An electronics plant moves loaded pallets between its store and its assembly lines, and wants to free people from walking behind them. It needs a low driverless pallet mover: an autonomous mobile robot that finds a pallet, drives under it, lifts it clear of the floor, carries it and sets it down. It works indoors among people and passes under low benches and conveyors. Nothing may drip on the floor.

The pallets are already in use and can't be changed. They measure 1200 × 1000 mm and have three runners along their length. Each 1000 mm end has two entries, 345 mm wide and 100 mm high, open to the floor, with a 110 mm runner between them.

| Need | Target or limit |
|---|---|
| Yearly volume | 200 |
| Payload | 1000 kg, centred across, 600 mm from the pallet's near edge |
| Lift | pallet at least 90 mm off the floor; 30 mm/s mean over the stroke |
| Travel speed | 1 m/s |
| Stop from 1 m/s, laden | within 0.6 m |
| Size without pallet | length 1650, width 700, height 500 mm at most |
| Own mass | 250 kg at most |
| Running time on a charge | 4 hours |
| Duty | 10 pallets an hour for 10,000 hours |
| Floor | dry concrete, slopes to 2%, dips to 2 mm under a wheel |
| People (ISO 3691-4) | detect a person lying 200 mm high ahead, and people beside the load in turns |

**Design reasoning**

**Wheels under the load**

The pallet's centre stands 625 mm in front of the housing. A truck that carried 1000 kg out there without support would need tonnes of counterweight, against a limit of 250 kg. The wheels must go under the pallet. A single flat carrier can't enter, because the middle runner stands on the floor. So two forks run in the two entries, 370 mm apart at their centres and 170 mm wide.

A conventional pallet truck swings rollers down from its forks, and the part of the housing joined to them rises too. Here that would spoil people detection: a scanner on it, 182 mm off the floor, would rise by the 120 mm stroke to 302 mm, over a person lying 200 mm high. I keep the housing and two lower legs at a fixed height and lift only a deck over each leg.

**Three wheels, one of them steered**

The load rollers at x = 1003 can't steer. Two fixed drive wheels in the housing would scrub sideways in every turn, so one steered drive wheel stands on the centreline at x = -190. It carries 1000 × (1003 - 625)/1193 = 317 kg of the payload. Even with all 200 kg of the truck added, 517 kg stays below the reducer hub's 675 kg.

Two castors steady the housing. Each spring gives about 111 N, which the arm turns into 163 to 238 N at the wheel; more would take grip from the empty truck's drive wheel. The castors can drop 2.7 to 3.9 mm and rise 9 to 13 mm.

**Lifting 120 mm from a 90 mm fork**

The lowered deck is 90 mm high, which leaves 10 mm in the entry. Between the leg's floor at 20 and the deck's underside at 84 there are 64 mm. An upright jack with 120 mm of stroke would need several telescoping stages to fit. Scissors lie flat: two in each leg, with 200 mm arms that rise from 10° to 50°.

Flat scissors need a large thrust. The decks meet the pallet at 100 mm, with the arms at 12.7°. Each leg then lifts 5.1 kN, with its share of pallet and deck, so the thrust is 5.12/tan 12.7° = 22.7 kN. It falls to about 4 kN at the top.

A hydraulic ram would give this force easily, but it brings oil into the plant. I use a 25 × 8 ball screw in each leg. It needs 22.7 × 8/(2π × 0.9) = 32 N m, and the 400 W gear motor gives 38. The screw's 29 kN rating gives (29/22.7)³ = 2.1 million turns, or 120,000 laden lifts and lowerings at 17.4 turns each. Motor brakes hold the load.

The nut pushes two flat rods, which close both scissors together. The thrust returns through a milled block and two welded lugs into the leg. The rods' windows meet that block at both ends of the stroke, so the foot pins take no stop load.

**Legs and decks**

The legs are channels of 5 mm S355, 146 mm wide and 65 deep. With the payload taken as a point load, the bending moment is 3.35 kN × 0.378 m = 1.27 kN m in each. The screw's offset thrust adds at most 0.52 kN m. At the side screws' holes the section modulus is about 8,700 mm³. Bending and the screw's axial force together give at most some 225 MPa, against a yield of 355. Fatigue at the holes and welds over 100,000 lifts has still to be worked out.

The decks are 6 mm S355 channels with 60 mm skirts. A heel bar joins them, and two bronze shoes on it run in slots of the bulkhead. Pins are 42CrMo4 in PTFE-lined bushes. Bent channels vary in width, so shims beside the pins and the thrust block take up the difference.

**Driving, steering and stopping**

Rolling drag of 2% and a 2% slope ask for 1250 × 9.81 × 0.04 = 490 N at the mass limit. The 750 W motor and 30:1 reducer give 65 N m, or 650 N at the 200 mm wheel, and twice that at peak.

Turning the wheel on the spot takes about 0.6 × 5,070 N × 0.070/4 = 53 N m. The steering motor's 17 N m, through a pinion of 25 teeth and a gear of 125, gives about 80. That gear is also the turntable, under a crossed roller bearing.

The 6 N m motor brake gives 6 × 30/0.1 = 1,800 N at the floor. On a 2% downhill the slope cancels the rolling drag, which leaves 1,800/1,250 = 1.44 m/s². With 0.14 s of reaction the truck stands in 0.14 + 0.35 = 0.49 m.

**Seeing people**

Two safety scanners stand at the nose's corners, where their views overlap at the bumper. The nose field is 600 mm long. Forks first, the truck is held to 0.3 m/s and relies on a sensor in each fork tip, which sees about 140 mm past the pallet; it stops in about 70 mm. In turns the speed is also 0.3 m/s.

**Making 200 a year**

At this volume laser cutting, bending and welding suit the frame, legs and decks without dedicated dies. The wheel box is made in two halves, since one piece is too deep to bend. Welding distorts it, so the steering bearing's seat is milled afterwards. Pins are turned. Thrust blocks, deck blocks and the wheel carrier are milled from aluminium, and the nut blocks from steel. Cable ducts, mast and tray are sintered from nylon powder, because a mould for such small numbers isn't justified. The lid is vacuum formed in ABS on one tool.

Gear motors, the traction motor's stator and rotor, the wheel reducer, ball screws, bearings, tyre, load rollers, castors, battery, drives, controller and safety devices are bought.

**Cables that turn and cables that lie flat**

The traction cables cross over the tyre in a trough, rise through the steering bearing and lie in a tray as a coil of 1.2 turns. Steering bends this coil and doesn't twist it. The lift and tip cables lie on the legs' floors under screwed ducts, and end in plugs, so a motor or tip sensor is changed without its cable.

**Assembly and service**

The wheel box is welded and its bearing seat machined; then the legs are welded on and the frame is coated. Cables and ducts go into the legs first, as the lifts cover them, followed by the castors and the load panel. Each lift is built on the bench, lowered into its leg, pinned and shimmed. Rollers and decks follow, then the steer-drive unit from below, the electrics, and the remaining covers. The camera is clamped through the lid to a dowelled seat, and returns to its place after the lid has been off.

**Check against the brief**

- **Volume, 200:** met; few parts need their own forming tool.
- **Payload, 1000 kg centred:** screws and drive wheel hold it by calculation, and the legs stay below yield, with their fatigue still open; decks, scissors and load rollers are to be tested.
- **Pallet fit:** met, 90 mm high in a 100 mm entry.
- **Lift height:** met, 110 mm under the pallet.
- **Lift speed:** to be tested. 30 mm/s needs 4,170 motor rpm, under the limit of 4,500, but pick-up at that speed exceeds 400 W for a moment. Even at 4,500 rpm the stroke takes 3.7 of the 4 s, so speeding up, slowing down and the creep at both ends have to be worked out first.
- **Travel speed:** met nose first and straight, 1 m/s at 96 wheel rpm; turns and forks-first travel are held to 0.3 m/s.
- **Stopping:** 0.49 m calculated; grip to be tested, laden and empty.
- **Size:** met, 1487 long over the bumper, 626 wide over the screw heads and 432 high.
- **Mass:** about 200 kg by estimate; to be weighed.
- **Running time:** to be tested. 48 V × 24 Ah × 0.85 = 979 Wh lasts 4.2 hours at an estimated 235 W, and 4.0 hours once the two load-side scanners add 4 W each. That leaves nothing for the battery's ageing, so a larger pack is needed before release.
- **Duty:** 12,000 hours calculated for the screws; the legs' fatigue life to be calculated; bushes and tyres to be tested.
- **Floor:** slope and dips met by calculation, with 650 N of drive against 490 on the 2% slope, and castors that drop at least 2.7 mm for a 2 mm dip.
- **No drips:** not shown yet. There is no hydraulic oil, but screws, rods and gear teeth are greased; a test at working heat must show that the grease stays put, or they need catch trays.
- **People ahead:** nose first, the 182 mm scan plane meets the 200 mm body, and field tests remain. Forks first it is missed: two narrow beams at the fork tips don't cover the pallet's width. Two more safety scanners must look out from the housing's load side, under the pallet raised by 110 mm. Their exact place, and what the scissors hide from them, have to be worked out, and they take room in the housing.
- **People beside the load in turns:** missed. No scanner sees there; only low speed, lamps and buzzers protect. The same two scanners must also watch both sides of the load.

Three wheels have a price. A full load more than about 126 mm off centre, reckoned without the truck's own weight, leans the truck onto a castor's stop. Beyond about 35 mm one lift already exceeds its rated thrust. So the controller has to compare the two lift motors' currents as the pallet leaves the floor, and set it down again if they differ by more than a quarter of the rated current. A full load should do that from about 29 mm off centre: the payload makes 30.7 of the 32 N m on each screw, and 2 × 30.7 × 29/185 = 9.6 N m, just over a quarter of 38. Tests have to show how well the currents reveal the offset. The lifts can't be lowered by hand either: a truck with a flat battery needs power at its service socket first. That stays open: each lift must get a means of lowering by hand before release.

The model that follows doesn't have the two load-side scanners yet. I won't release it to drive among people until they are in, and both they and the check for off-centre loads are proven.

design.py (build123d, millimetres) builds the pieces and their assembly, and ends with product, the parts list, where each made piece names the folder of its shop programs. Its other words: bodies: what moves as one, the first standing still; joins: how the copies of a body hold; joints: a tree, each at 0 in the pose drawn; stops: copies that meet at the end of a range; loops: pins that close a linkage; couples: gears, screws, belts and cables; rolls: how it runs on the floor; springs: their two ends; cables: drawn only; order: each copy with the way it comes from, and how far; show: about six seconds of the product at work; along: threaded on before the wire is fixed; carries: the load of its use; yearly: how many are made in a year; spec: the ratings, loads, sizes and flows of such a product; drives: what moves each axis; tools: tool points with their payload. Part 1 of 5:

FILE: design.py
"""Low mastless pallet mover: one steered drive wheel, two fixed legs on load rollers, two decks on electric scissor lifts."""

import functools
import math

from build123d import *

# The sizes are in the vehicle's own frame: X along the forks from the housing's load face, Y across, Z up from the floor.
HEADING = -90  # the vehicle stands turned by this about Z

LEAD_IN, DOWEL_FIT = 0.5, 0.02

# Pallet
PALLET_L, PALLET_W, PALLET_H = 1200, 1000, 135
PALLET_X, PALLET_R, PALLET_ENTRY = 25, 28, 100
PALLET_END_BLOCK, PALLET_MID_BLOCK = 190, 140
PALLET_SIDE_RUNNER, PALLET_MID_RUNNER, PALLET_RUNNER_H, PALLET_RAMP = 100, 110, 26, 35
PALLET_LEDGE_Z, PALLET_LEDGE, PALLET_NOTCH_PITCH = 40, 3, 500

# Covers
BODY_W, BODY_Z = 620, 24  # the walls stand upright
BODY_L, SIDE_L = 370, 204  # the nose is cut off at 45 degrees
NOSE_W = BODY_W - 2 * (BODY_L - SIDE_L)
FRONT_R, NOSE_R = 18, 60
PANEL_T, PANEL_RETURN, SHELL_T, SEAM = 2, 32, 1.5, 0.6
SEAM_HIGH, SEAM_LOW, SEAM_STEP_X = 286, 268, (-106, -158)
VENT_X, VENT_L, VENT_W, VENT_TOP, VENT_PITCH = -112, 64, 6, 230, 14.5
VENTS = 7
LID_Z, LID_TOP, LID_SHOULDER, LID_T, LID_INSET, LID_DRAFT, LID_EDGE_R = 264, 331, 312, 3, 2.8, 3, 7
LID_SLOPE_W, LID_CREASE_R = 77, 40
BOSS_W, BOSS_TOP, BOSS_R, BOSS_DRAFT = 132, 349, 30, 20
SCOOP_X, SCOOP_L, SCOOP_Y, SCOOP_Z, SCOOP_LEAN = -156, 76, -252, 301, 22
STOP_RISE = 15  # up the scoop's wall
LID_SCREWS = [(x, y) for x in (-28, -268) for y in (-120, 120)]
SLEEVE_BORE, SLEEVE_D, SLEEVE_PRESS, SLEEVE_FLANGE_D, SLEEVE_FLANGE_T = 6, 10, 0.05, 16, 5
SLEEVE_TOP = LID_TOP + 0.5  # the screws clamp the sleeves, and not the lid
POST_TOP = LID_TOP - LID_T - SLEEVE_FLANGE_T
LIDAR_X, LIDAR_Z, LIDAR_BASE, LIDAR_BASE_H, LIDAR_BOLTS = -155, 296, 84, 46, 64
LIDAR_NECK_D, LIDAR_WINDOW_D, LIDAR_WINDOW_Z, LIDAR_WINDOW_H, LIDAR_CAP_D, LIDAR_CAP_T = 76, 60, 353, 39, 76, 5
CAMERA_X, CAMERA_Z, CAMERA_L, CAMERA_W, CAMERA_H = -10, 341, 78, 54, 91
CAMERA_BRACKET_T, CAMERA_BRACKET_X, CAMERA_BRACKET_TOP, CAMERA_BRACKET_W = 3, (-86, -34), 426, 98
CAMERA_SCREWS = [(-74, 415), (-74, 383)]
CAMERA_PLUG_X, CAMERA_PLUG_Y, CAMERA_PLUG_D, CAMERA_PLUG_L = -22, (-9, 9), 12, 20
CAMERA_RIB_X, CAMERA_RIB_L, CAMERA_LAMP, CAMERA_LAMP_AT = (-38, -46, -54), 68, (20, 7), (-20, 361)
CAMERA_FOOT_X, CAMERA_FOOT_Y, SEAT_POST_Y, SEAT_T = (-76, -44), 41, 24, 10
CAMERA_FEET, SEAT_POSTS = [[(x, side * y) for side in (-1, 1) for x in CAMERA_FOOT_X] for y in (CAMERA_FOOT_Y, SEAT_POST_Y)]
CAMERA_DOWELS = [(sum(CAMERA_FOOT_X) / 2, side * CAMERA_FOOT_Y) for side in (-1, 1)]

# Forks
FORK_Y, FORK_W = 185, 170
DECK_T, DECK_BEND_R, LEG_T, LEG_BEND_R = 6, 9, 5, 5  # the rollers need the legs' floors flat, so these are of the cold-forming grade of S355
DECK_LOW, LIFT_STROKE, LIFT_NOW = 90, 120, 70
DECK_Z = DECK_LOW + LIFT_NOW
DECK_X, DECK_SKIRT, DECK_SKIRT_END, DECK_TIP, DECK_TIP_W, DECK_WINDOW_D = 6, 60, 1026, 1077, 84, 30
DECK_SLOT_W = 16  # opens the window downward, so that the rising nose never cuts the tip sensor's beam
DECK_SINK_D = 13.5  # ISO 10642 M6
LEG_W, LEG_Z, LEG_TOP, LEG_WALL_END, LEG_TIP, LEG_TIP_W = 146, 15, 80, 1024, 1066, 76
LEG_FLOOR, LEG_INSIDE = LEG_Z + LEG_T, LEG_W / 2 - LEG_T
TIP_SENSOR_Z, SENSOR_WINDOW_D = 52, 12
FLAT_SENSOR, FLAT_SENSOR_BOLTS = (40, 16, 12), [(-14, 0), (14, 0)]
PLUGS = {8: (6, 10, 16, 16), 12: (8, 15, 18, 16)}  # angled plugs to IEC 61076-2, by thread: socket's length; plug's diameter, length and tail
TIP_SOCKET_Y = 6  # under the sensor
FORKS = (-FORK_Y, FORK_Y)
ROLLER_X, ROLLER_D, ROLLER_W, ROLLER_AXLE_D = 1003, 80, 90, 20
HEEL_T, HEEL_H, HEEL_WINDOW_D = 10, 40, 22
GUIDE_Y, GUIDE_DROP, GUIDE_D, GUIDE_FLANGE_D = 55, 40, 28, 36
TONGUE_W, TENON_H, SLIT_W = 7, 22, 8  # the load panel's slits take the shoes' tongues, and no finger
GUIDE_PLAY, GUIDE_OVERRUN = 1.5, 2  # along the forks, and past the ends of the stroke
GUIDE_MID = DECK_LOW - GUIDE_DROP + LIFT_STROKE / 2

# Scissor lifts, two in each leg
FOOT_X, PIVOT_Z, HEAD_DROP = (290, 947), 35, 21
ARM_L, ARM_T, ARM_END_R, ARM_MID_R = 200, 10, 14, 20
ARM_PLATE_T, FOOT_BUSH_L = 12, 15  # the arms are faced, as rolled plate varies more than their play
PIN_D, PIN_PLAY, PIN_HEAD_T, BUSH_D = 16, 0.05, 3, 18
PIN_HEADS = {16: 22, 20: 25}  # by shank; each is a size of bright bar
STUB_D, STUB_PRESS, COLLAR_D, TRACK_D = 14, 0.05, 20, 30
ROD_Y, ROD_T, ROD_PLAY, ROD_LOW, ROD_HIGH = 33, 8, 1.5, -13, 19
ROD_DEEP, ROD_DEEP_X, ROD_RAMPS = 47, (310, 735), (28, 10)  # deep where the screw's thrust, above the pins, bends them; decks down
ROD_OVERRUN, ROD_RELIEF = 2, 6  # the slot, and the reliefs in the window's corners, run past both ends of the stroke
LANE_GAP, END_PLAY = 0.5, 0.4
# Pins and axles have a shim ring on both faces of each wall. With 0 to 2 rings at each place they fit a leg that is bent 2 too wide or too narrow
RING_T, RING_D = 1, {16: 22, 20: 28}  # DIN 988, by bore
LEG_GRIP, STACK_HALF = LEG_W + 2 * (RING_T + END_PLAY), LEG_INSIDE - RING_T - END_PLAY
INNER_Y = ROD_Y + ROD_T + ROD_PLAY
OUTER_Y = INNER_Y + ARM_T + LANE_GAP
PIN_GRIP = 2 * (OUTER_Y + ARM_T + END_PLAY)
BLOCK_BACK, BLOCK_FRONT, BLOCK_HALF, BLOCK_SCREWS = 27, 14, INNER_Y - LANE_GAP, [(-19, -28), (-19, 28)]
SCREW_Z, SCREW_D, SCREW_LEAD, SCREW_L, JOURNAL_D, JOURNAL_L, SCREW_END_D, SCREW_END_L, SCREW_KEY_L = 53, 25, 8, 136, 20, 57, 17, 32, 28
SCREW_COLLAR_D, SCREW_COLLAR_T = 34, 8  # backs the thrust washer under its rollers: 40 MPa at 23 kN, 85 at 49
THRUST_BEARING_D, THRUST_BEARING_W, THRUST_WASHER_D, THRUST_WASHER_T, LOCK_NUT_T = 52, 16, 42, 15, 10  # each washer with its rollers
THRUST_X, THRUST_TOP, THRUST_BORE, WING_Z, WING_REACH = (533, 580), 83, 44, (38, 71), 26
SIDE_SCREW_X, SIDE_SCREW_Z = (552, 597), 63
SHIM_T, SHIM_H = 2, 21  # from 1 to 3, chosen to suit the bent leg
THRUST_LUG_L, THRUST_LUG_H, THRUST_LUG_T = 40, 30, 10
CAP_T, FLANGE_W, FLANGE_T, FLANGE_BOLTS, GEARMOTOR_D = 12, 58, 8, 48, 57
LIFT_MOTOR_L, LIFT_RATIO, GLAND_D = 205, 32, 9
LIFT_SOCKETS = [(-16, 8), (0, 8)]  # motor and feedback, across the leg and over the screw's axis
NUT_X, NUT_D, NUT_L, NUT_FLANGE_D, NUT_FLANGE_T, NUT_FLATS, NUT_PCD = 615, 40, 63, 62, 10, 48, 51  # DIN 69051 nut, decks down
NUT_BLOCK_L, NUT_BLOCK_H, TRUNNION_D, TRUNNION_PLAY = 54, 52, 20, 1
NUT_BLOCK_HALF, TRUNNION_L = ROD_Y - LANE_GAP, ROD_T + 2 * LANE_GAP  # the washers bear on the trunnions' ends and leave the rods free
FLANGE_TAP_L, SIDE_TAP_L, NUT_TAP_L, ROD_TAP_L = 16, 18, 14, 18
FLOOR_CABLE_Y, CABLE_GROOVE = 12, (10, 4.5)
FLOOR_CABLES = [(-12, 4, 12), (0, 4, 4), (FLOOR_CABLE_Y, 3, 3)]  # place across the leg, thickness and width: motor, feedback, tip sensor
DUCT_WALL, DUCT_PLAY, DUCT_FOOT, DUCT_BEND_R = 1, 0.4, 3, 12
HEEL_DUCT_X, HEEL_DUCT_W, HEEL_DUCT_FEET_W, HEEL_DUCT_SCREWS = (66, 302), 40, 61, [(x, y) for x in (80, 180, 280) for y in (-25, 25)]
TIP_DUCT_WAY, TIP_DUCT_SCREWS = [(662, FLOOR_CABLE_Y), (860, FLOOR_CABLE_Y), (905, 49), (1034, 49)], [(672, 19), (840, 19), (975, 56)]


def scissor_span(lift):
    return math.sqrt(ARM_L**2 - (DECK_LOW + lift - HEAD_DROP - PIVOT_Z) ** 2)


HEAD_Z, SPAN = DECK_Z - HEAD_DROP, scissor_span(LIFT_NOW)
ARM_ANGLE = math.degrees(math.acos(SPAN / ARM_L))
ROD_NOW, ROD_STROKE = scissor_span(0) - SPAN, scissor_span(0) - scissor_span(LIFT_STROKE)

# Frame inside the covers
BULKHEAD_T, BULKHEAD_W, LEG_WAY_Y, LEG_WAY_Z = 10, 580, 161, 40
BULKHEAD_BACK = -PANEL_T - BULKHEAD_T
BOX_T, BOX_LEFT, BOX_RIGHT, BOX_Z, BOX_R = 8, -186, 144, 30, 20
BOX_LEFT_CORNER, BOX_RIGHT_CORNER = 82, 35  # cut off at 45 degrees, to make room for the scanners
BOX_BACK, BOX_SEAM = SHELL_T - BODY_L, 28
TOP_Z, TOP_T = 253, 10
BELLY_T, BELLY_FRONT, BELLY_HOLE_D, BELLY_TAP_L = 3, -28, 170, 13
BELLY_SCREWS = {"drive": [(x, BOX_LEFT + BOX_T / 2) for x in (-90, -260)], "battery": [(x, BOX_RIGHT - BOX_T / 2) for x in (-90, -310)]}
TOP_FACE = TOP_Z + TOP_T
SHELF_Z, SHELF_T, SHELF_LIP_X, SHELF_LIP_Z, SHELF_BEND_R, SHELF_TONGUE = 120, 8, (-176, -36), 76, 10, 218
SHELF_NOTCH_X, SHELF_NOTCH_W = (-268, -243), 30  # cables rise in it
PANEL_SCREWS = [(y, z) for y in (-280, 280) for z in (40, 160)] + [(0, 40), (0, 180)]
SHELL_SCREW_X, SHELL_SCREW_Z = (-150, -60), 90
LIFT_SWITCHES = [(y, z) for y in (-86, 86) for z in (35, 185)]  # each deck's own; the heel bar covers them in the lowest and the highest 5 of the stroke
CLIP_Y, CLIP_Z = 110, (100, 160)  # the leads of the lower switches rise on the bulkhead, clear of the steered motor
CLIP_CABLE, CLIP_W, CLIP_T, CLIP_GAP, CLIP_REACH, CLIP_END = 3, 10, 1.2, 0.2, 9.5, 14.5
PALLET_SENSOR_Z = 120  # the pallet's middle block stands before it at every height
BUMPER_Z, BUMPER_H, BUMPER_T, BUMPER_END_T, BUMPER_SCREW_Y = 48, 36, 40, 22, (-60, 60)
BUMPER_END, BUMPER_SCREW_AT, BUMPER_LEAD_AT, BUMPER_TAPER_AT = 25, 70, 114, 135  # along the angled corners, from the sides
NOSE_WAY_D = 14
RAIL_W, RAIL_H, RAIL_T, RAIL_ROOM, RAIL_BARB, RAIL_BARB_AT = 28, 9, 4, 22, 0.8, 5
SCANNER_AT, SCANNER_OUT = 192, 6  # near the nose and outside the shell, so that both views overlap on the bumper's face
SCANNER_W, SCANNER_H, SCANNER_BASE_H, SCANNER_HEAD_D, SCANNER_BOLTS = 65, 70, 37, 56, [(-21, -12), (-21, 12)]
BAY_AT, BAY_H, SCAN_SLIT_Y, SCAN_SLIT_H = 130, 76, 85, 22  # the shell slides on over the scanners
SCAN_Z = 182  # under the 200 of a lying person, ISO 3691-4
CHARGE_Z, CHARGE_SCREW_Y, CHARGE_PAD_Y = 185, (-55, 55), (-24, 24)
DOCK_SENSOR_Z = 228  # over the charging block
CONTROL_Z, CONTROL_L = 235, 32
CONTROLS = {"reset": (-1, 62), "release": (-1, 94), "near lamp": (-1, 126), "key": (1, 100), "socket": (1, 138), "far lamp": (1, 176)}  # side, and place along its angled corner
CASTOR_X, CASTOR_Y, CASTOR_D, CASTOR_W, CASTOR_H, CASTOR_TRAIL = -135, 247, 65, 40, 85, 20
CASTOR_PLATE, CASTOR_PLATE_T, CASTOR_BOLTS, CASTOR_SCREW_SEAT = (80, 60), 8, (60, 40), 97
CASTOR_ARM_W, CASTOR_PIVOT_X, CASTOR_PIVOT_Z, CASTOR_BOSS_R, LUG_T = 60, -28, 42, 14, 5  # the pivot lies low, so that an edge lifts the wheel
CASTOR_SHOULDER_X, CASTOR_WEB_X, CASTOR_ROOT_R = (-72, -84), (-185, -195), 6.5
LUG_Y = CASTOR_ARM_W / 2 + LANE_GAP
SPRING_X, SPRING_D, SPRING_WIRE, SPRING_COILS, SPRING_FREE = -215, 25, 3, 7, 62  # 160 to 240 N at the wheel: more would take the empty truck's grip
SPRING_SEAT_Z, TAIL_T, TAIL_END, GUIDE_BOLT_L, GUIDE_SLOT, GUIDE_SLOT_X = 68, 12, -230, 70, (16, 11), -216.5
CASTOR_DROOP, CASTOR_SWING = 1.78, 6  # the wheel drops 3 to 4; it rises 9 to 13, then the arm's back meets the shelf, before the frame can meet the floor
SPRING_L = SHELF_Z - SPRING_SEAT_Z

# Steer-drive unit; stations along the axle count from the wheel's middle toward the motor
STEER_X, WHEEL_D, WHEEL_W, RIM_D, RIM_BORE, TYRE_PRESS = -190, 200, 70, 160, 138, 0.09  # the tyre's seat is knurled
RIM_LIP = 3  # the tyre is pressed against it
WEB, HUB_PILOT_D, HUB_PCD = (-30, -18), 40, 62
REDUCER_D, REDUCER_FLANGE_D, REDUCER_PCD, REDUCER_RATIO = 100, 126, 113, 30
CARRIER, CARRIER_R, CARRIER_BORE, CARRIER_SCREW_X, CARRIER_DOWEL_X = (38, 58), 66, 70, (-42, -24, 24, 42), (-58, 58)
CARRIER_MID, CARRIER_NOTCH, CARRIER_TAP_L, CARRIER_DOWEL_L = sum(CARRIER) / 2, (28, 18), 25, 12
CARRIER_FOOT_END, CARRIER_FOOT_T, CARRIER_ROOT_R, FOOT_SCREW_AT, FOOT_SCREW_X = 96, 25, 4, 86, (-54, -28, 28, 54)
MOTOR_D, MOTOR_END, TIE_PCD, MOTOR_LEAD_AT, MOTOR_LEAD_D = 112, 103, 102, 95, 10
STATOR_D, STATOR_AT, STATOR_L, STATOR_BORE, WINDING_L, ROTOR_BORE = 85, 67, 23, 63, 5.5, 51
FRONT_BEARING_AT, REAR_BEARING_AT, SHIELD_END = 48, 99, 111
WAVE_BORE, WAVE_D, WAVE_T, WAVE_H = 29, 34.6, 0.4, 1.7  # the washer is 3.8 high when free
FRONT_SEAT_D, REAR_SEAT_D = 17.01, 15.01  # k5, for 6003 and 6002 bearings
BRAKE_D, BRAKE_L, BRAKE_PCD, ENCODER_L, ENCODER_BOLTS, ENCODER_SOCKET_R = 87, 36.3, 72, 11, 54, 27
BRAKE_END = SHIELD_END + BRAKE_L
COVER_D, COVER_END, COVER_T, COVER_R, COVER_LEAD_AT, COVER_LEAD_D = 90, 162, 1, (4, 2.5), 152.5, 8  # the lead enters behind the brake, at the encoder
DRIVE_END_D, BRAKE_SHAFT_D, ENCODER_SHAFT_D, DRIVE_KEY_AT, BRAKE_KEY_AT, SHAFT_END = 14, 11, 8, 25, 121, 156
MODULE, GEAR_TEETH, PINION_TEETH, BACKLASH, STEER_RATIO = 2, 125, 25, 0.1, 30
GEAR_Z, GEAR_T, GEAR_BORE, REGISTER = 215, 16, 66, 2
SLEW_BORE, SLEW_D, SLEW_W, SLEW_PITCH, SLEW_INNER_PCD, SLEW_OUTER_PCD, SLEW_HOLES = 80, 165, 22, 124, 97, 148, 10
SLEW_Z = GEAR_Z + GEAR_T - REGISTER
SLEW_SEAT_D, SLEW_SEAT_DEPTH, PILOT_ROUGH_D = 116, 1, 62  # the seat is faced and the pilot bored after welding
STOP_R, STOP_ANGLE, HOME_ANGLE, STOP_PIN_D, STOP_PIN_L = 105, 98, 30, 12, 26
PINION_ANGLE, PINION_R = 142, MODULE * (GEAR_TEETH + PINION_TEETH) / 2
STEER_MOTOR_L, STEER_PLATE_T, BRACKET_H, BRACKET_ROOM_R, BRACKET_FRONT, BRACKET_DOWEL_L = 165, 10, 50, 29, -14, 12
BRACKET_SCREWS, BRACKET_DOWELS = [(0, -42), (0, 42), (37, 0)], [(14, -34), (14, 34)]
STEER_PLATE_Z = TOP_Z - BRACKET_H
MAST_D, MAST_BORE, MAST_Z, MAST_WALL, MAST_SCREWS, MAST_SLOT_Y, MAST_SLOT_W, COIL_SLOT_W = 50, 42, 202, 1.5, [(-42, 0), (42, 0)], 10, 10, 7
TRAY_D, TRAY_WALL, TRAY_FLOOR, TRAY_TOP, TRAY_EAR_R, TRAY_CLAMP = 126, 2, 271, 287, 70, (24, 52, 16)  # the clamp's start and end along the cables, and its width
COIL_R, COIL_ANGLES = (39, 52), (165, 585)  # of the traction cables, steering straight

# Electrics: centre x, y; length along x, width along y; angled plugs on top
UNITS = {
    "controller": (-298, -40, 84, 140, [(32, -45), (32, -25), (32, 40), (32, 60), (4, 60), (32, 20), (4, -60), (-24, 60)]),
    "safety relay": (-224, -128, 36, 90, [(8, 18), (8, 0), (-8, -18), (-8, 0), (-8, -36), (-8, 36), (8, -36), (8, -18), (8, 36), (-8, 18)]),
    "fuse block": (-220, 108, 46, 42, [(12, 12), (12, -12), (-12, -12)]),
    "contactor": (-170, 108, 50, 42, [(-15, 12), (15, 12), (15, -13)]),
    "precharge relay": (-130, 108, 26, 42, [(-6, -13), (6, -13)]),
    "converter": (-78, 108, 74, 42, [(-8, -12), (18, 0)]),
    "radio": (-300, 92, 50, 36, [(6, -8)]),
}
UNIT_H, EAR_L, EAR_T, PLUG_D, PLUG_H = 36, 10, 3, 11, 12
HARNESS_Z = TOP_FACE + UNIT_H + PLUG_H / 2
DRIVE_X, DRIVE_Z, DRIVE_W, DRIVE_DEPTH, DRIVE_H = (-58, -100, -142, -184), 142, 26, 72, 96
DRIVE_SOCKET_Y, DRIVE_LINK_X, SOCKET_H = (-13, -26, -39, -52, -65), 5, 4  # supply, CAN, safety, feedback, motor
BATTERY_X, BATTERY_Y, BATTERY_TOP, BATTERY_CORNER, BATTERY_FOOT_T = (-228, -14), (146, 298), 308, 26, 6
BATTERY_PLUGS = {"load": (-190, 165), "CAN": (-165, 160), "charge": (-212, 176), "service": (-212, 194), "key": (-212, 212)}
BATTERY_FEET, BATTERY_EAR = [(-235, 157), (-235, 177)], (-52, 136)  # on the shelf, and on the top plate
LIDAR_PILLARS, LIDAR_PLATE_T = [(x, y) for x in (-130, -215) for y in (-68, 68)], 3
BOARD_X, BOARD_Y, BOARD_L, BOARD_W, BOARD_T, BOARD_BOLTS, BOARD_LIFT = -80, -122, 80, 110, 1.6, (71, 101), 8
BOARD_SENSOR_PLUGS = [(30, 38.5 - 11 * k) for k in range(8)]
BOARD_PLUGS = {"supply": (14, 46), "camera": (-4, 46), "contactor": (-21, 46), "controller": (-32, 20), "relay": (-32, -14), "service": (-14, -46), "release": (6, -46), "brake": (18, -46)}
SENSOR_WAY, DOCK_WAY, WIDE_WAY_D, WAY_D = (-30, -58), (-276, -146), 32, 25


def plate(outline, thickness, plane=Plane.XY, holes=()):
    """A flat plate; holes are (u, v, diameter)."""
    with BuildPart(mode=Mode.PRIVATE) as part:
        with BuildSketch(plane):
            add(outline)
            for u, v, d in holes:
                with Locations((u, v)):
                    Circle(d / 2, mode=Mode.SUBTRACT)
        extrude(amount=thickness)
    return part.part


def rounded_polygon(*corners):
    """A face through corners (u, v) or (u, v, radius)."""
    with BuildSketch(mode=Mode.PRIVATE) as sketch:
        with BuildLine():
            Polyline(*[c[:2] for c in corners], close=True)
        make_face()
        for u, v, *radius in corners:
            if radius and radius[0]:
                fillet(sketch.vertices().sort_by_distance((u, v, 0))[0], radius[0])
    face = sketch.sketch.face()
    return face if face.normal_at().Z > 0 else -face


def strip(corners, thickness, radius):
    """The section of a bent strip. The corners lie on its outside, and it bends to the left; radius is the inner one."""
    points = [Vector(*c) for c in corners]
    lefts = [(b - a).normalized().rotate(Axis.Z, 90) for a, b in zip(points, points[1:])]
    inner = [p + (a + b) * (thickness / (1 + a.dot(b))) for p, a, b in zip(points, [lefts[0], *lefts], [*lefts, lefts[-1]])]
    bends = [0, *[1] * (len(points) - 2), 0]
    return rounded_polygon(*[(p.X, p.Y, k * (radius + thickness)) for p, k in zip(points, bends)], *[(p.X, p.Y, k * radius) for p, k in zip(inner, bends)][::-1])


LOW = (Align.CENTER, Align.CENTER, Align.MIN)
HIGH = (Align.CENTER, Align.CENTER, Align.MAX)


def turned(*corners):
    """A round piece about Z, from corners (diameter, z) or (diameter, z, chamfer)."""
    points = [Vector(c[0] / 2, c[1]) for c in corners]
    outline = []
    for k, (point, corner) in enumerate(zip(points, corners)):
        ways = [(points[j % len(points)] - point).normalized() for j in (k - 1, k + 1)]
        outline += [point + way * corner[2] for way in ways] if len(corner) > 2 else [point]
    with BuildPart(mode=Mode.PRIVATE) as part:
        with BuildSketch(Plane.XZ):
            with BuildLine():
                Polyline(*outline, close=True)
            make_face()
        revolve(axis=Axis.Z)
    return part.part


def ring(bore, outside, low, high, edge=0.3):
    return turned((bore, low, edge), (outside, low, edge), (outside, high, edge), (bore, high, edge))


def circle_of(diameter, count, start=0):
    return [(diameter / 2 * math.cos(a), diameter / 2 * math.sin(a)) for a in (math.radians(start + 360 * k / count) for k in range(count))]


def grid_of(length, width):
    return [(a * length / 2, b * width / 2) for a in (-1, 1) for b in (-1, 1)]


def facing(point, way):
    """The place at a point whose Z points along way."""
    return Plane(point, z_dir=way).location


def drilled(places, diameter, depth):
    """Cutters for holes that go down the Z of each place."""
    return [place * Solid.make_cylinder(diameter / 2, depth, Plane.XY.offset(-depth)) for place in places]


def lead_ins(places, diameter):
    """Cutters for the chamfers at the mouths of bores."""
    return [place * Solid.make_cone(diameter / 2 - 1, diameter / 2 + LEAD_IN, 1 + LEAD_IN, Plane.XY.offset(-1 - LEAD_IN)) for place in places]


def on_plane(plane, points):
    return [plane.location * Pos(*point) for point in points]


# ---- Covers and what stands on them


def make_pallet():
    window = (PALLET_L - PALLET_MID_BLOCK) / 2 - PALLET_END_BLOCK
    entry = (PALLET_W - PALLET_MID_RUNNER) / 2 - PALLET_SIDE_RUNNER
    with BuildPart() as pallet:
        with BuildSketch():
            RectangleRounded(PALLET_L, PALLET_W, PALLET_R)
        extrude(amount=PALLET_LEDGE_Z)
        chamfer(pallet.edges().group_by(Axis.Z)[-1], PALLET_LEDGE)
        with BuildSketch(Plane.XY.offset(PALLET_LEDGE_Z)):
            RectangleRounded(PALLET_L - 2 * PALLET_LEDGE, PALLET_W - 2 * PALLET_LEDGE, PALLET_R - PALLET_LEDGE)
        extrude(amount=PALLET_H - PALLET_LEDGE_Z)
        for side in (-1, 1):
            a, b = side * PALLET_MID_RUNNER / 2, side * (PALLET_MID_RUNNER / 2 + entry)
            extrude(Plane.YZ * rounded_polygon((a, -1), (b, -1), (b, PALLET_ENTRY, 12), (a, PALLET_ENTRY, 12)), amount=PALLET_L, both=True, mode=Mode.SUBTRACT)
            a, b = side * PALLET_MID_BLOCK / 2, side * (PALLET_MID_BLOCK / 2 + window)
            extrude(Plane.XZ * rounded_polygon((a, PALLET_RUNNER_H), (b, PALLET_RUNNER_H), (b, PALLET_ENTRY - 1, 14), (a, PALLET_ENTRY - 1, 14)), amount=PALLET_W, both=True, mode=Mode.SUBTRACT)
            for edge in (-PALLET_W / 2, PALLET_W / 2):  # ramps of the runners
                ramp = rounded_polygon((edge, 6), (edge, PALLET_RUNNER_H), (edge - math.copysign(PALLET_RAMP, edge), PALLET_RUNNER_H))
                extrude(Plane.YZ.offset((a + b) / 2) * ramp, amount=window / 2, both=True, mode=Mode.SUBTRACT)
        with Locations((0, 0, PALLET_H)):  # notches for stretch film
            with GridLocations(PALLET_NOTCH_PITCH, PALLET_W, 3, 2):
                Box(11, 24, 24, align=HIGH, mode=Mode.SUBTRACT)
    return pallet.part


def lid_plan(inset):
    half, nose, lean = BODY_W / 2 - inset, NOSE_W / 2 - inset * math.tan(math.pi / 8), SIDE_L - inset * math.tan(math.pi / 8)
    side = [(-inset, half, FRONT_R + 2 - inset), (-lean, half, NOSE_R - inset), (inset - BODY_L, nose, NOSE_R - inset)]
    return rounded_polygon(*side, *[(x, -y, r) for x, y, r in side[::-1]])


SCOOP_WALL = Plane((SCOOP_X, SCOOP_Y, SCOOP_Z), (1, 0, 0), (0, -math.cos(math.radians(SCOOP_LEAN)), math.sin(math.radians(SCOOP_LEAN))))


@functools.cache
def lid_body(wall):
    """The lid as a solid, or with a wall the room under it."""
    top, high = LID_TOP - wall, LID_TOP + 10 - LID_Z
    fall = math.atan2(LID_TOP - LID_SHOULDER, LID_SLOPE_W - 5)
    with BuildPart() as body:
        loft([Pos(0, 0, LID_Z) * lid_plan(LID_INSET + wall), Pos(0, 0, LID_Z + high) * lid_plan(LID_INSET + wall + high * math.tan(math.radians(LID_DRAFT)))], ruled=True)
        split(bisect_by=Plane.XY.offset(top), keep=Keep.BOTTOM)
        # shoulders fall toward the sides, the angled corners and the nose
        for x, y, heading in ((0, BODY_W / 2, 90), (-SIDE_L, BODY_W / 2, 135), (-BODY_L, 0, 180), (-SIDE_L, -BODY_W / 2, 225), (0, -BODY_W / 2, 270)):
            out = Vector(1, 0, 0).rotate(Axis.Z, heading)
            normal = out * math.sin(fall) + Vector(0, 0, math.cos(fall))
            split(bisect_by=Plane(Vector(x, y, LID_TOP) - out * LID_SLOPE_W - normal * wall, z_dir=normal), keep=Keep.BOTTOM)
        roof = body.faces().filter_by(lambda f: f.normal_at().Z > 0.9)
        fillet([e for e in roof.edges() if sum(e in f.edges() for f in roof) == 2], LID_CREASE_R - wall)
        roof = body.faces().filter_by(lambda f: f.normal_at().Z > 0.9)
        walls = body.faces().filter_by(lambda f: 0 < f.normal_at().Z < 0.1)
        fillet([e for e in roof.edges() if e in walls.edges()], LID_EDGE_R - wall)
        # boss over the lidar
        slope, boss_top = math.tan(math.radians(BOSS_DRAFT)), BOSS_TOP - wall
        rings = []
        for z in (top - 5, boss_top):
            inset = (z - LID_TOP) * slope + wall / math.cos(math.radians(BOSS_DRAFT))
            half = BOSS_W / 2 - inset
            rings.append(Pos(LIDAR_X, 0, z) * rounded_polygon(*[(a * half, b * half, BOSS_R - inset) for a, b in ((1, 1), (-1, 1), (-1, -1), (1, -1))]))
        loft(rings, ruled=True)
        fillet(body.edges().group_by(Axis.Z)[-1], LID_EDGE_R - wall)
        fillet([e for e in body.edges() if abs(e.center().Z - top) < 0.01 and (e.center() - Vector(LIDAR_X, 0, top)).length < BOSS_W * 0.7], 3 + wall)
        # scoop for the stop button
        slope = math.tan(math.radians(SCOOP_LEAN))
        rings = []
        for z in (SCOOP_Z - wall, LID_TOP + 10):
            grow = (z - SCOOP_Z) * slope + wall / math.cos(math.radians(SCOOP_LEAN))
            half, back = SCOOP_L / 2 + grow, SCOOP_Y + grow
            rings.append(Pos(SCOOP_X, 0, z) * rounded_polygon((half, back, 16 + grow), (-half, back, 16 + grow), (-half, -BODY_W), (half, -BODY_W)))
        scoop = Solid.make_loft([face.outer_wire() for face in rings], ruled=True)
        add(scoop.fillet(3 + wall, [e for e in scoop.edges().group_by(Axis.Z)[0] if e.center().Y > 1 - BODY_W]), mode=Mode.SUBTRACT)
        fillet(body.edges(Select.NEW), LID_T + 2 - wall)
    return body.part


def make_lid():
    with BuildPart() as lid:
        add(lid_body(0))
        add(lid_body(LID_T), mode=Mode.SUBTRACT)
        with Locations((LIDAR_X, 0, LID_TOP)):
            Cylinder(LIDAR_NECK_D / 2 + 1.5, BOSS_TOP, align=LOW, mode=Mode.SUBTRACT)
        with Locations(*[(x, y, LID_TOP) for x, y in LID_SCREWS + CAMERA_FEET]):
            Cylinder(SLEEVE_D / 2, 4 * LID_T, mode=Mode.SUBTRACT)
        with Locations(*[(x, y, LID_TOP) for x, y in CAMERA_DOWELS]):
            Cylinder(3.5, 4 * LID_T, mode=Mode.SUBTRACT)
        with Locations(*[(CAMERA_PLUG_X, y, LID_TOP) for y in CAMERA_PLUG_Y]):
            Cylinder(CAMERA_PLUG_D / 2 + 1, 4 * LID_T, mode=Mode.SUBTRACT)
        with Locations(SCOOP_WALL * Pos(0, STOP_RISE)):
            Cylinder(16.5 / 2, 3 * LID_T, mode=Mode.SUBTRACT)  # 16 mm panel hole, IEC 60947-5-1
    return lid.part


def make_lid_sleeve():
    """Pressed into the lid from below: the lid lies on its flange, and its neck takes the screw's force."""
    neck, under = SLEEVE_D + SLEEVE_PRESS, LID_TOP - LID_T
    return turned((SLEEVE_BORE, POST_TOP), (SLEEVE_FLANGE_D, POST_TOP, 0.3), (SLEEVE_FLANGE_D, under), (neck, under), (neck, SLEEVE_TOP, 0.4), (SLEEVE_BORE, SLEEVE_TOP))


def make_lid_washer():
    return ring(5.3, 15, 0, 1, 0.2)  # ISO 7093


SEAT_SINK_D = 11.2  # ISO 10642 M5


def make_camera_seat():
    """Stays on its posts when the lid comes off; its dowels put the camera back where it was."""
    back, front = CAMERA_BRACKET_X
    with BuildPart() as seat:
        with BuildSketch(Plane.XY.offset(POST_TOP)):
            with Locations(((back + front) / 2, 0)):
                RectangleRounded(front - back, CAMERA_BRACKET_W + 4, 4)
            with Locations(*CAMERA_FEET):
                Circle(2.5, mode=Mode.SUBTRACT)
            with Locations(*CAMERA_DOWELS):
                Circle((5 - DOWEL_FIT) / 2, mode=Mode.SUBTRACT)
        extrude(amount=-SEAT_T)
        with Locations(*[(x, y, POST_TOP) for x, y in SEAT_POSTS]):
            CounterSinkHole(2.75, SEAT_SINK_D / 2, counter_sink_angle=90)
    return seat.part


def make_lidar_body():
    with BuildPart() as body:
        with BuildSketch(Plane.XY.offset(LIDAR_Z)):
            RectangleRounded(LIDAR_BASE, LIDAR_BASE, 14)
        extrude(amount=LIDAR_BASE_H)
        with Locations((0, 0, LIDAR_Z)):
            Cylinder(LIDAR_NECK_D / 2, LIDAR_WINDOW_Z - LIDAR_Z - 2, align=LOW)
            with GridLocations(LIDAR_BOLTS, LIDAR_BOLTS, 2, 2):
                Cylinder(2.5, 10, align=LOW, mode=Mode.SUBTRACT)
        with Locations(Location((-LIDAR_BASE / 2, 0, HARNESS_Z), (0, -90, 0))):  # M12 socket
            Cylinder(6, 8, align=LOW)
    return body.part


def make_lidar_window():
    with BuildPart() as window:
        with Locations((0, 0, LIDAR_WINDOW_Z - 2)):
            Cylinder(LIDAR_WINDOW_D / 2, LIDAR_WINDOW_H + 2, align=LOW)
    return window.part


def make_lidar_cap():
    with BuildPart() as cap:
        with Locations((0, 0, LIDAR_WINDOW_Z + LIDAR_WINDOW_H)):
            Cylinder(LIDAR_CAP_D / 2, LIDAR_CAP_T, align=LOW)
        fillet(cap.edges().group_by(Axis.Z)[-1], 2)
    return cap.part


CAMERA_FACE = Plane((CAMERA_X, 0, CAMERA_Z), (0, 1, 0), (1, 0, 0))
CAMERA_SIDES = [Plane.XZ.offset(side * CAMERA_W / 2) for side in (1, -1)]


def make_camera_body():
    with BuildPart() as body:
        with BuildSketch(CAMERA_FACE):
            RectangleRounded(CAMERA_W, CAMERA_H, 9, align=(Align.CENTER, Align.MIN))
        extrude(amount=-CAMERA_L)
        fillet(body.edges().group_by(Axis.X)[-1], 3)
        with BuildSketch(CAMERA_FACE):  # seats of the optics and the illuminator's window
            with Locations((0, 60)):
                RectangleRounded(36, 48, 6)
            with Locations((0, 19)):
                RectangleRounded(36, 24, 4)
        extrude(amount=-2, mode=Mode.SUBTRACT)
        with BuildSketch(CAMERA_FACE.offset(-20)):  # joint of the front cap
            Rectangle(2 * CAMERA_W, 3 * CAMERA_H)
            with Locations((0, 0.8)):
                RectangleRounded(CAMERA_W - 1.6, CAMERA_H - 1.6, 8.2, align=(Align.CENTER, Align.MIN), mode=Mode.SUBTRACT)
        extrude(amount=-1.2, mode=Mode.SUBTRACT)
        with BuildSketch(*CAMERA_SIDES):  # grooves between the cooling ribs
            with Locations(*[(x, CAMERA_Z + CAMERA_H / 2) for x in CAMERA_RIB_X]):
                SlotOverall(CAMERA_RIB_L, 4, rotation=90)
        extrude(amount=1.2, both=True, mode=Mode.SUBTRACT)
        add(make_camera_lamp(), mode=Mode.SUBTRACT)
        with Locations(*[Location((x, side * CAMERA_W / 2, z), (90, 0, 0)) for x, z in CAMERA_SCREWS for side in (-1, 1)]):
            Cylinder(2, 18, mode=Mode.SUBTRACT)
    return body.part


def make_camera_lens():
    with BuildPart() as lens:
        with BuildSketch(CAMERA_FACE.offset(-2)):
            with Locations((0, 59)):
                RectangleRounded(32, 25, 8)
        extrude(amount=2)
        fillet(lens.edges().group_by(Axis.X)[-1], 1)
    return lens.part


def make_camera_emitter():
    with BuildPart() as emitter:
        with BuildSketch(CAMERA_FACE.offset(-2)):
            SlotOverall(28, 8)
        extrude(amount=1.5)
    return emitter.part


def make_camera_lamp():
    with BuildPart(mode=Mode.PRIVATE) as lamp:
        with BuildSketch(CAMERA_SIDES[0]):
            with Locations(CAMERA_LAMP_AT):
                SlotOverall(*CAMERA_LAMP, rotation=90)
        extrude(amount=-1.5)
    return lamp.part


def make_camera_plug():
    with BuildPart() as plug:
        Cylinder(CAMERA_PLUG_D / 2, CAMERA_PLUG_L, align=HIGH)
        chamfer(plug.edges().group_by(Axis.Z)[0], 1)
    return plug.part


CHEEK_FOOT = Plane.XY.offset(SLEEVE_TOP + CAMERA_BRACKET_T)


def make_far_cheek():
    inner = CAMERA_W / 2
    back, front = CAMERA_BRACKET_X
    with BuildPart() as cheek:
        section = strip([(inner, CAMERA_BRACKET_TOP), (inner, SLEEVE_TOP), (CAMERA_BRACKET_W / 2, SLEEVE_TOP)], CAMERA_BRACKET_T, CAMERA_BRACKET_T)
        extrude(Plane.YZ.offset(back) * section, amount=front - back)
        side = rounded_polygon((back, LID_TOP), (front, LID_TOP), (front, LID_TOP + 22), (back + 26, LID_TOP + 40), (back + 26, CAMERA_BRACKET_TOP, 6), (back, CAMERA_BRACKET_TOP, 6))
        extrude(Plane.XZ * side, amount=CAMERA_W, both=True, mode=Mode.INTERSECT)
        add(drilled([facing((x, inner + CAMERA_BRACKET_T, z), (0, 1, 0)) for x, z in CAMERA_SCREWS], 4.5, CAMERA_BRACKET_T), mode=Mode.SUBTRACT)
        add(drilled(on_plane(CHEEK_FOOT, CAMERA_FEET[2:]), 5.5, CAMERA_BRACKET_T) + drilled(on_plane(CHEEK_FOOT, CAMERA_DOWELS[1:]), 5 + DOWEL_FIT, CAMERA_BRACKET_T), mode=Mode.SUBTRACT)
    return cheek.part


def make_near_cheek():
    return mirror(make_far_cheek(), Plane.XZ)


def make_stop_body():
    with BuildPart() as body:
        Cylinder(11, 8, align=LOW)
        fillet(body.edges().group_by(Axis.Z)[-1], 1.2)
        Cylinder(8, 28, align=HIGH)
    return body.part


def make_stop_head():
    with BuildPart() as head:
        with Locations((0, 0, 16)):
            Cylinder(14, 12, align=LOW)
        fillet(head.edges().group_by(Axis.Z)[-1], 6)
        fillet(head.edges().group_by(Axis.Z)[0], 1.5)
        with Locations((0, 0, 8)):
            Cylinder(6.5, 8, align=LOW)
    return head.part


def make_stop_nut():
    return ring(16, 20, -LID_T - 4, -LID_T)


def make_load_panel():
    half = BODY_W / 2
    with BuildPart() as panel:
        section = strip([(-PANEL_RETURN, -half), (0, -half), (0, half), (-PANEL_RETURN, half)], PANEL_T, FRONT_R - PANEL_T)
        extrude(Pos(0, 0, BODY_Z) * section, amount=SEAM_HIGH - BODY_Z)
        with BuildSketch(Plane.YZ):
            with Locations(*[(y, LEG_TOP / 2) for y in FORKS]):
                RectangleRounded(LEG_W + 16, LEG_TOP + 16, 4)
            with Locations((-GUIDE_Y, GUIDE_MID), (GUIDE_Y, GUIDE_MID)):
                SlotOverall(LIFT_STROKE + GUIDE_D + 2 * GUIDE_OVERRUN + SLIT_W, SLIT_W, rotation=90)
            with Locations(*LIFT_SWITCHES):
                Circle(7)
            with Locations((0, PALLET_SENSOR_Z)):
                Circle(SENSOR_WINDOW_D / 2)
            with Locations(*[(0, PALLET_SENSOR_Z + u) for u, _ in FLAT_SENSOR_BOLTS]):
                Circle(1.7)
            with Locations(*PANEL_SCREWS):
                Circle(3.3)
        extrude(amount=-PANEL_T, mode=Mode.SUBTRACT)
    return panel.part


def on_corner(side, along, z, out=0):
    """The place on an angled corner of the shell, so far from the side wall; its Z points out."""
    return Plane((-SIDE_L, side * BODY_W / 2, 0), (-side, -1, 0), (-1, side, 0)).location * Pos(side * along, z, out)


CONTROL_PLACES = {name: on_corner(side, along, CONTROL_Z) for name, (side, along) in CONTROLS.items()}
BUMPER_SCREWS = [on_corner(side, BUMPER_SCREW_AT, BUMPER_Z) for side in (-1, 1)]
SCANNERS = [Location(on_corner(side, SCANNER_AT, SHELF_Z + SHELF_T, SCANNER_OUT).position, (0, 0, side * 135)) for side in (-1, 1)]
NOSE_FACE = Plane((-BODY_L, 0, 0), (0, -1, 0), (-1, 0, 0))
NOSE_SCREWS = [(y, BUMPER_Z) for y in BUMPER_SCREW_Y] + [(y, CHARGE_Z) for y in CHARGE_SCREW_Y]
BUMPER_LEAD = on_corner(-1, BUMPER_LEAD_AT, BUMPER_Z)
CHARGE_LEAD, DOCK_WINDOW = on_plane(NOSE_FACE, [(0, CHARGE_Z), (0, DOCK_SENSOR_Z)])
SHELL_SCREWS = [facing((x, side * BODY_W / 2, SHELL_SCREW_Z), (0, side, 0)) for side in (-1, 1) for x in SHELL_SCREW_X]


def scanner_opening():
    """A bay in the far angled corner, up to the middle of its bend, and from there a slit along the nose."""
    middle = Plane((-BODY_L, NOSE_W / 2, 0), z_dir=Vector(0, 1, 0).rotate(Axis.Z, -22.5))
    with BuildPart(mode=Mode.PRIVATE) as bay:
        with BuildSketch(Plane(on_corner(1, BAY_AT, SHELF_Z + SHELF_T + SCANNER_H / 2))):
            RectangleRounded(NOSE_W / 2, BAY_H, 4, align=(Align.MIN, Align.CENTER))
        extrude(amount=NOSE_R / 4, both=True)
        split(bisect_by=middle, keep=Keep.TOP)
    with BuildPart(mode=Mode.PRIVATE) as slit:
        with BuildSketch(NOSE_FACE):
            with Locations((-SCAN_SLIT_Y, SCAN_Z)):
                RectangleRounded(NOSE_W / 2, SCAN_SLIT_H, 4, align=(Align.MAX, Align.CENTER))
        extrude(amount=NOSE_R / 4, both=True)
        split(bisect_by=middle, keep=Keep.BOTTOM)
    return bay.part + slit.part


def make_shell():
    side = [(-PANEL_RETURN - SEAM, BODY_W / 2), (-SIDE_L, BODY_W / 2), (-BODY_L, NOSE_W / 2)]
    (step_front, step_back), opening = SEAM_STEP_X, scanner_opening()
    openings = [opening, opening.mirror(Plane.XZ)]
    with BuildPart() as shell:
        section = strip(side + [(x, -y) for x, y in side[::-1]], SHELL_T, NOSE_R - SHELL_T)
        extrude(Pos(0, 0, BODY_Z) * section, amount=SEAM_HIGH - BODY_Z)
        with BuildSketch(Plane.XZ):
            add(rounded_polygon((step_front, SEAM_HIGH), (step_back, SEAM_LOW), (-2 * BODY_L, SEAM_LOW), (-2 * BODY_L, SEAM_HIGH)))
            with Locations(*[(VENT_X, VENT_TOP - k * VENT_PITCH) for k in range(VENTS)]):
                SlotOverall(VENT_L, VENT_W)
        extrude(amount=BODY_W, both=True, mode=Mode.SUBTRACT)
        add(drilled(SHELL_SCREWS + BUMPER_SCREWS + on_plane(NOSE_FACE, NOSE_SCREWS), 5.5, SHELL_T), mode=Mode.SUBTRACT)
        add(drilled([BUMPER_LEAD, CHARGE_LEAD, DOCK_WINDOW], NOSE_WAY_D, SHELL_T), mode=Mode.SUBTRACT)
        add(drilled(CONTROL_PLACES.values(), 22.3, SHELL_T), mode=Mode.SUBTRACT)  # 22 mm panel holes, IEC 60947-5-1
        add(openings, mode=Mode.SUBTRACT)
    return shell.part


BUTTON_BODY = [(0, -CONTROL_L), (20, -CONTROL_L, 1), (20, -12), (22, -12), (22, 0), (29, 0), (29, 5, 1.5)]


def make_button():
    return turned(*BUTTON_BODY, (20, 5), (20, 7, 1), (0, 7))


def make_warning_lamp():
    return turned(*BUTTON_BODY, (24, 5), (24, 10, 4), (0, 10))


def make_service_socket():
    with BuildPart() as socket:
        add(turned(*BUTTON_BODY, (18, 5), (18, -6), (0, -6)))
        with Locations((0, 0, -6)):
            with PolarLocations(5, 4):
                Cylinder(1.2, 8, align=HIGH, mode=Mode.SUBTRACT)
    return socket.part


def make_key_switch():
    with BuildPart() as switch:
        add(make_button())
        with Locations((0, 0, 7)):
            Box(2, 9, 4, align=HIGH, mode=Mode.SUBTRACT)
    return switch.part


def make_button_nut():
    return ring(22, 28, -SHELL_T - 5, -SHELL_T)


RAIL_FLANK = [(RAIL_W / 2, 0), (RAIL_W / 2, RAIL_BARB_AT), (RAIL_W / 2 + RAIL_BARB, RAIL_BARB_AT), (RAIL_W / 2 + RAIL_BARB, RAIL_BARB_AT + 1), (RAIL_W / 2 - RAIL_BARB, RAIL_H)]


def round_the_nose(half):
    """Sweeps a section across the nose and round both angled corners, out to the housing's full width; half is its upper half."""
    near, far = [on_corner(side, BUMPER_END, BUMPER_Z) for side in (-1, 1)]
    with BuildPart(mode=Mode.PRIVATE) as part:
        with BuildLine() as way:
            FilletPolyline(near.position, (-BODY_L, -NOSE_W / 2, BUMPER_Z), (-BODY_L, NOSE_W / 2, BUMPER_Z), far.position, radius=NOSE_R)
        sweep(near * (Plane.YZ * rounded_polygon(*half, *[(-u, *rest) for u, *rest in half[::-1]])), way.line)
    return part.part

def make_bumper_rail():
    """The screws' heads lie in its channel, and the bumper clips over its barbs."""
    with BuildPart() as rail:
        add(round_the_nose([*RAIL_FLANK, (RAIL_ROOM / 2, RAIL_H), (RAIL_ROOM / 2, RAIL_T)]))
        add(drilled([place * Pos(0, 0, RAIL_T) for place in BUMPER_SCREWS + on_plane(NOSE_FACE, NOSE_SCREWS[:2])], 5.5, RAIL_T), mode=Mode.SUBTRACT)
        add(drilled([BUMPER_LEAD * Pos(0, 0, RAIL_T)], NOSE_WAY_D + 6, RAIL_T), mode=Mode.SUBTRACT)  # clears the grommet's flange
    return rail.part


def make_bumper():
    """Nothing pierces it: its switching chamber, just in front of the rail, is closed from end to end."""
    half, taper = BUMPER_H / 2, BUMPER_TAPER_AT - BUMPER_END
    with BuildPart() as bumper:  # the chamber and its contact strips are left out
        add(round_the_nose([*RAIL_FLANK[::-1], (half, 0), (half, RAIL_H), (half - 4, BUMPER_T, 10)]))
        for side in (-1, 1):
            wedge = rounded_polygon((0, BUMPER_END_T), (side * taper, BUMPER_T), (side * taper, 2 * BUMPER_T), (-side, 2 * BUMPER_T), (-side, BUMPER_END_T))
            extrude(on_corner(side, BUMPER_END, BUMPER_Z) * (Plane.XZ * wedge), amount=BUMPER_H, both=True, mode=Mode.SUBTRACT)
    return bumper.part


def make_scanner():
    """Looks along X."""
    with BuildPart() as scanner:
        with BuildSketch():
            RectangleRounded(SCANNER_W, SCANNER_W, 20)
        extrude(amount=SCANNER_BASE_H)
        chamfer(scanner.edges().group_by(Axis.Z)[-1], 2)
        add(turned((0, SCANNER_BASE_H), (SCANNER_HEAD_D - 8, SCANNER_BASE_H), (SCANNER_HEAD_D, SCANNER_H - 5), (SCANNER_HEAD_D, SCANNER_H, 1.5), (0, SCANNER_H)))
        with Locations(*SCANNER_BOLTS):
            Cylinder(2.5, 10, align=LOW, mode=Mode.SUBTRACT)
    return scanner.part


def make_charge_block():
    with BuildPart() as block:
        with BuildSketch():
            RectangleRounded(130, 44, 6)
        extrude(amount=10)
        with Locations(*[(y, 0, 10) for y in CHARGE_SCREW_Y]):
            CounterBoreHole(2.75, 6, 6)
        add([Pos(x, 0) * make_charge_pad() for x in CHARGE_PAD_Y], mode=Mode.SUBTRACT)
    return block.part


def make_charge_pad():
    with BuildPart(mode=Mode.PRIVATE) as pad:
        with BuildSketch(Plane.XY.offset(6)):  # its foot is moulded into the block
            RectangleRounded(38, 34, 3)
        extrude(amount=1.5)
        with BuildSketch(Plane.XY.offset(6)):
            RectangleRounded(34, 30, 3)
        extrude(amount=6)
    return pad.part


# ---- Standard parts

PITCH = {3: 0.5, 4: 0.7, 5: 0.8, 6: 1, 8: 1.25, 10: 1.5}
KEY_AF = {3: 2.5, 4: 3, 5: 4, 6: 5, 8: 6}


def screw_with(head, d, length, top, socket, depth):
    with BuildPart() as screw:
        add(turned((0, -length), (d, -length, 0.6), *head, (0, top)))
        with BuildSketch(Plane.XY.offset(top)):
            RegularPolygon(socket / 2, 6, major_radius=False)
        extrude(amount=-depth, mode=Mode.SUBTRACT)
    return screw.part


@functools.cache
def make_cap_screw(d, length):
    head = {3: 5.5, 4: 7, 5: 8.5, 6: 10, 8: 13}[d]  # ISO 4762
    return screw_with([(d, 0), (head, 0), (head, d, d / 12)], d, length, d, KEY_AF[d], 0.55 * d)


@functools.cache
def make_button_screw(d, length):
    head, high, socket = {3: (5.7, 1.65, 2), 4: (7.6, 2.2, 2.5), 5: (9.5, 2.75, 3), 6: (10.5, 3.3, 4), 8: (14, 4.4, 5)}[d]  # ISO 7380
    return screw_with([(d, 0), (head, 0), (head, 0.15 * high), (0.86 * head, 0.52 * high), (0.55 * head, high)], d, length, high, socket, 0.6 * high)


def make_countersunk_screw(d, length):
    return screw_with([(d, -0.62 * d), (2.24 * d, 0)], d, length, 0, 2 * d / 3, 0.43 * d)  # ISO 10642


def make_guide_bolt():
    return screw_with([(8, -GUIDE_BOLT_L), (10, -GUIDE_BOLT_L), (10, 0), (16, 0), (16, 7, 0.6)], 8, GUIDE_BOLT_L + 13, 7, 5, 4)  # ISO 7379


@functools.cache
def make_standoff(d, flats, length, stud):
    with BuildPart() as standoff:
        with BuildSketch():
            RegularPolygon(flats / 2, 6, major_radius=False)
        extrude(amount=length)
        Cylinder(d / 2, stud, align=HIGH)
        with Locations((0, 0, length)):
            Cylinder(d / 2, min(length - 1, 14), align=HIGH, mode=Mode.SUBTRACT)
    return standoff.part


def make_nut(d):
    flats, high = {5: (8, 4.7), 8: (13, 4), 12: (18, 6)}[d]  # M5 to ISO 4032, the others to ISO 4035
    with BuildPart() as nut:
        with BuildSketch():
            RegularPolygon(flats / 2, 6, major_radius=False)
            Circle(d / 2, mode=Mode.SUBTRACT)
        extrude(amount=high)
    return nut.part


def make_sensor(length):
    return turned((0, 0), (12, 0, 0.4), (12, length, 0.4), (0, length))


def make_flat_sensor():
    """Looks along Z from z = 0; its lead leaves the +X end."""
    length, width, depth = FLAT_SENSOR
    with BuildPart() as sensor:
        with BuildSketch():
            RectangleRounded(length, width, 2)
        extrude(amount=-depth)
        Cylinder(SENSOR_WINDOW_D / 2 - 1, 0.5, align=HIGH, mode=Mode.SUBTRACT)
        add(drilled(on_plane(Plane.XY, FLAT_SENSOR_BOLTS), 3, 9), mode=Mode.SUBTRACT)
    return sensor.part


TIP_SOCKET = facing((TIP_SOCKET_Y, -FLAT_SENSOR[1] / 2, -FLAT_SENSOR[2] / 2), (0, 1, 0))


def make_tip_sensor():
    with BuildPart() as sensor:
        add(make_flat_sensor())
        with Locations(TIP_SOCKET):
            Cylinder(4, PLUGS[8][0], align=HIGH)
    return sensor.part


def plug_tail(d):
    """Where the cable leaves an angled plug."""
    _, body, length, tail = PLUGS[d]
    return Pos(0, -tail, body / 3 - length)


def make_angled_plug(d):
    """Hangs below z = 0 on its socket."""
    socket, body, length, tail = PLUGS[d]
    with BuildPart() as plug:  # the coupling nut is drawn as one with the body
        add(turned((d, 0), (body, 0, 0.3), (body, -socket), (body - 1.5, -socket), (body - 1.5, -length, 0.5), (0, -length), (0, -socket), (d, -socket)))
        with Locations(plug_tail(d) * Rot(-90, 0, 0)):
            Cylinder(body / 4, tail, align=LOW)
    return plug.part


def make_cable_clip():
    """A P-clip: the cable runs along Y, and the screw stands on +X."""
    loop, bend, upper = (CLIP_CABLE + CLIP_T) / 2, 1 + CLIP_T / 2, 1.5 * CLIP_T + CLIP_GAP
    middle = loop + CLIP_T / 2
    fall = math.degrees(math.asin((middle - upper - bend) / (loop + bend)))
    root = (loop + bend) * math.cos(math.radians(fall))
    with BuildPart() as clip:
        with BuildLine(Plane.XZ) as way:
            Line((CLIP_END, CLIP_T / 2), (0, CLIP_T / 2))
            CenterArc((0, middle), loop, -90, -270 - fall)
            CenterArc((root, upper + bend), bend, 180 - fall, 90 + fall)
            Line((root, upper), (CLIP_END, upper))
        with BuildSketch(Plane((CLIP_END, 0, CLIP_T / 2), (0, 1, 0), (-1, 0, 0))):
            Rectangle(CLIP_W, CLIP_T)
        sweep(path=way.line)
        with Locations((CLIP_REACH, 0)):
            Cylinder(2.2, CLIP_W, mode=Mode.SUBTRACT)
        fillet(clip.edges().filter_by(Axis.Z).group_by(Axis.X)[-1], 0.4 * CLIP_W)
    return clip.part


def make_shim_ring(bore):
    return turned((bore + 0.06, 0), (RING_D[bore], 0), (RING_D[bore], RING_T), (bore + 0.06, RING_T))


# DIN 471: groove, thickness, width, height and width of the lugs, plier holes, gap
CLIPS = {16: (15.2, 1, 2.2, 3.7, 3.4, 1.7, 3.3), 20: (19, 1.2, 2.6, 4, 4, 2, 3.6)}


def make_circlip(d):
    groove, thickness, width, lug, wide, hole, gap = CLIPS[d]
    inner, across = groove / 2, gap / 2 + wide / 2
    with BuildPart() as clip:
        with BuildSketch() as flat:
            with Locations((0, 0.2 * width)):
                Circle(inner + 0.8 * width)
            with Locations((-across, -0.6 * inner), (across, -0.6 * inner)):
                Rectangle(wide, inner + lug, align=(Align.CENTER, Align.MAX))
            Circle(inner + lug, mode=Mode.INTERSECT)
            Circle(inner, mode=Mode.SUBTRACT)
            Rectangle(gap, inner + 2 * lug, align=(Align.CENTER, Align.MAX), mode=Mode.SUBTRACT)
            fillet(flat.vertices(), 0.15 * width)
            down = math.sqrt((inner + lug - hole) ** 2 - across**2)
            with Locations((-across, -down), (across, -down)):
                Circle(hole / 2, mode=Mode.SUBTRACT)
        extrude(amount=thickness)
    return clip.part


def make_bush(length=ARM_T):
    return turned((PIN_D, 0), (BUSH_D, 0, 0.3), (BUSH_D, length, 0.3), (PIN_D, length))


def make_inner_ring(bore, outside, width):
    split_d = bore + 0.32 * (outside - bore)
    return turned((bore, 0, 0.3), (split_d, 0), (split_d, width / 3), (split_d + 3, width / 2), (split_d, 2 * width / 3), (split_d, width), (bore, width, 0.3))


def make_outer_ring(bore, outside, width):
    """With its balls and seals, which stand back from the faces."""
    split_d, land = bore + 0.32 * (outside - bore) + 0.1, outside - 0.25 * (outside - bore)
    return turned((split_d, 0.5), (land, 0.5), (land, 0), (outside, 0, 0.3), (outside, width, 0.3), (land, width), (land, width - 0.5), (split_d, width - 0.5), (split_d, 2 * width / 3), (split_d + 3, width / 2), (split_d, width / 3))


KEY_SEAT = {5: 3, 4: 2.5}  # DIN 6885: depth in the shaft
KEYWAY = {5: 2.3, 4: 1.8}  # depth in the hub


def make_key(size, length, shaft):
    """Lies in its shaft, which runs along Z."""
    with BuildPart(mode=Mode.PRIVATE) as key:
        with BuildSketch(Plane.YZ.offset(shaft / 2 - KEY_SEAT[size])):
            SlotOverall(length, size, rotation=90)
        extrude(amount=size)
    return key.part


def keyed_bore(shaft, size):
    with BuildSketch(mode=Mode.PRIVATE) as bore:
        Circle(shaft / 2)
        Rectangle(shaft / 2 + KEYWAY[size], size, align=(Align.MIN, Align.CENTER))
    return bore.sketch


def make_dowel(d, length):
    return turned((0, 0), (d, 0, d / 10), (d, length, d / 10), (0, length))  # ISO 2338


def headed_pin(d, grip):
    """Head below z = 0, circlip groove beyond the grip."""
    groove, thickness = CLIPS[d][:2]
    shank, head, slot = d - PIN_PLAY, PIN_HEADS[d], grip + thickness + 0.1
    return turned((0, -PIN_HEAD_T), (head, -PIN_HEAD_T, 0.8), (head, 0), (shank, 0), (shank, grip), (groove, grip), (groove, slot), (shank, slot), (shank, grip + PIN_HEAD_T, 0.5), (0, grip + PIN_HEAD_T))


# ---- Frame

LEG_WAYS = [(side * LEG_WAY_Y, LEG_WAY_Z) for side in (-1, 1)]
CLIP_SCREWS = [(side * (CLIP_Y - CLIP_REACH), z) for side in (-1, 1) for z in CLIP_Z]
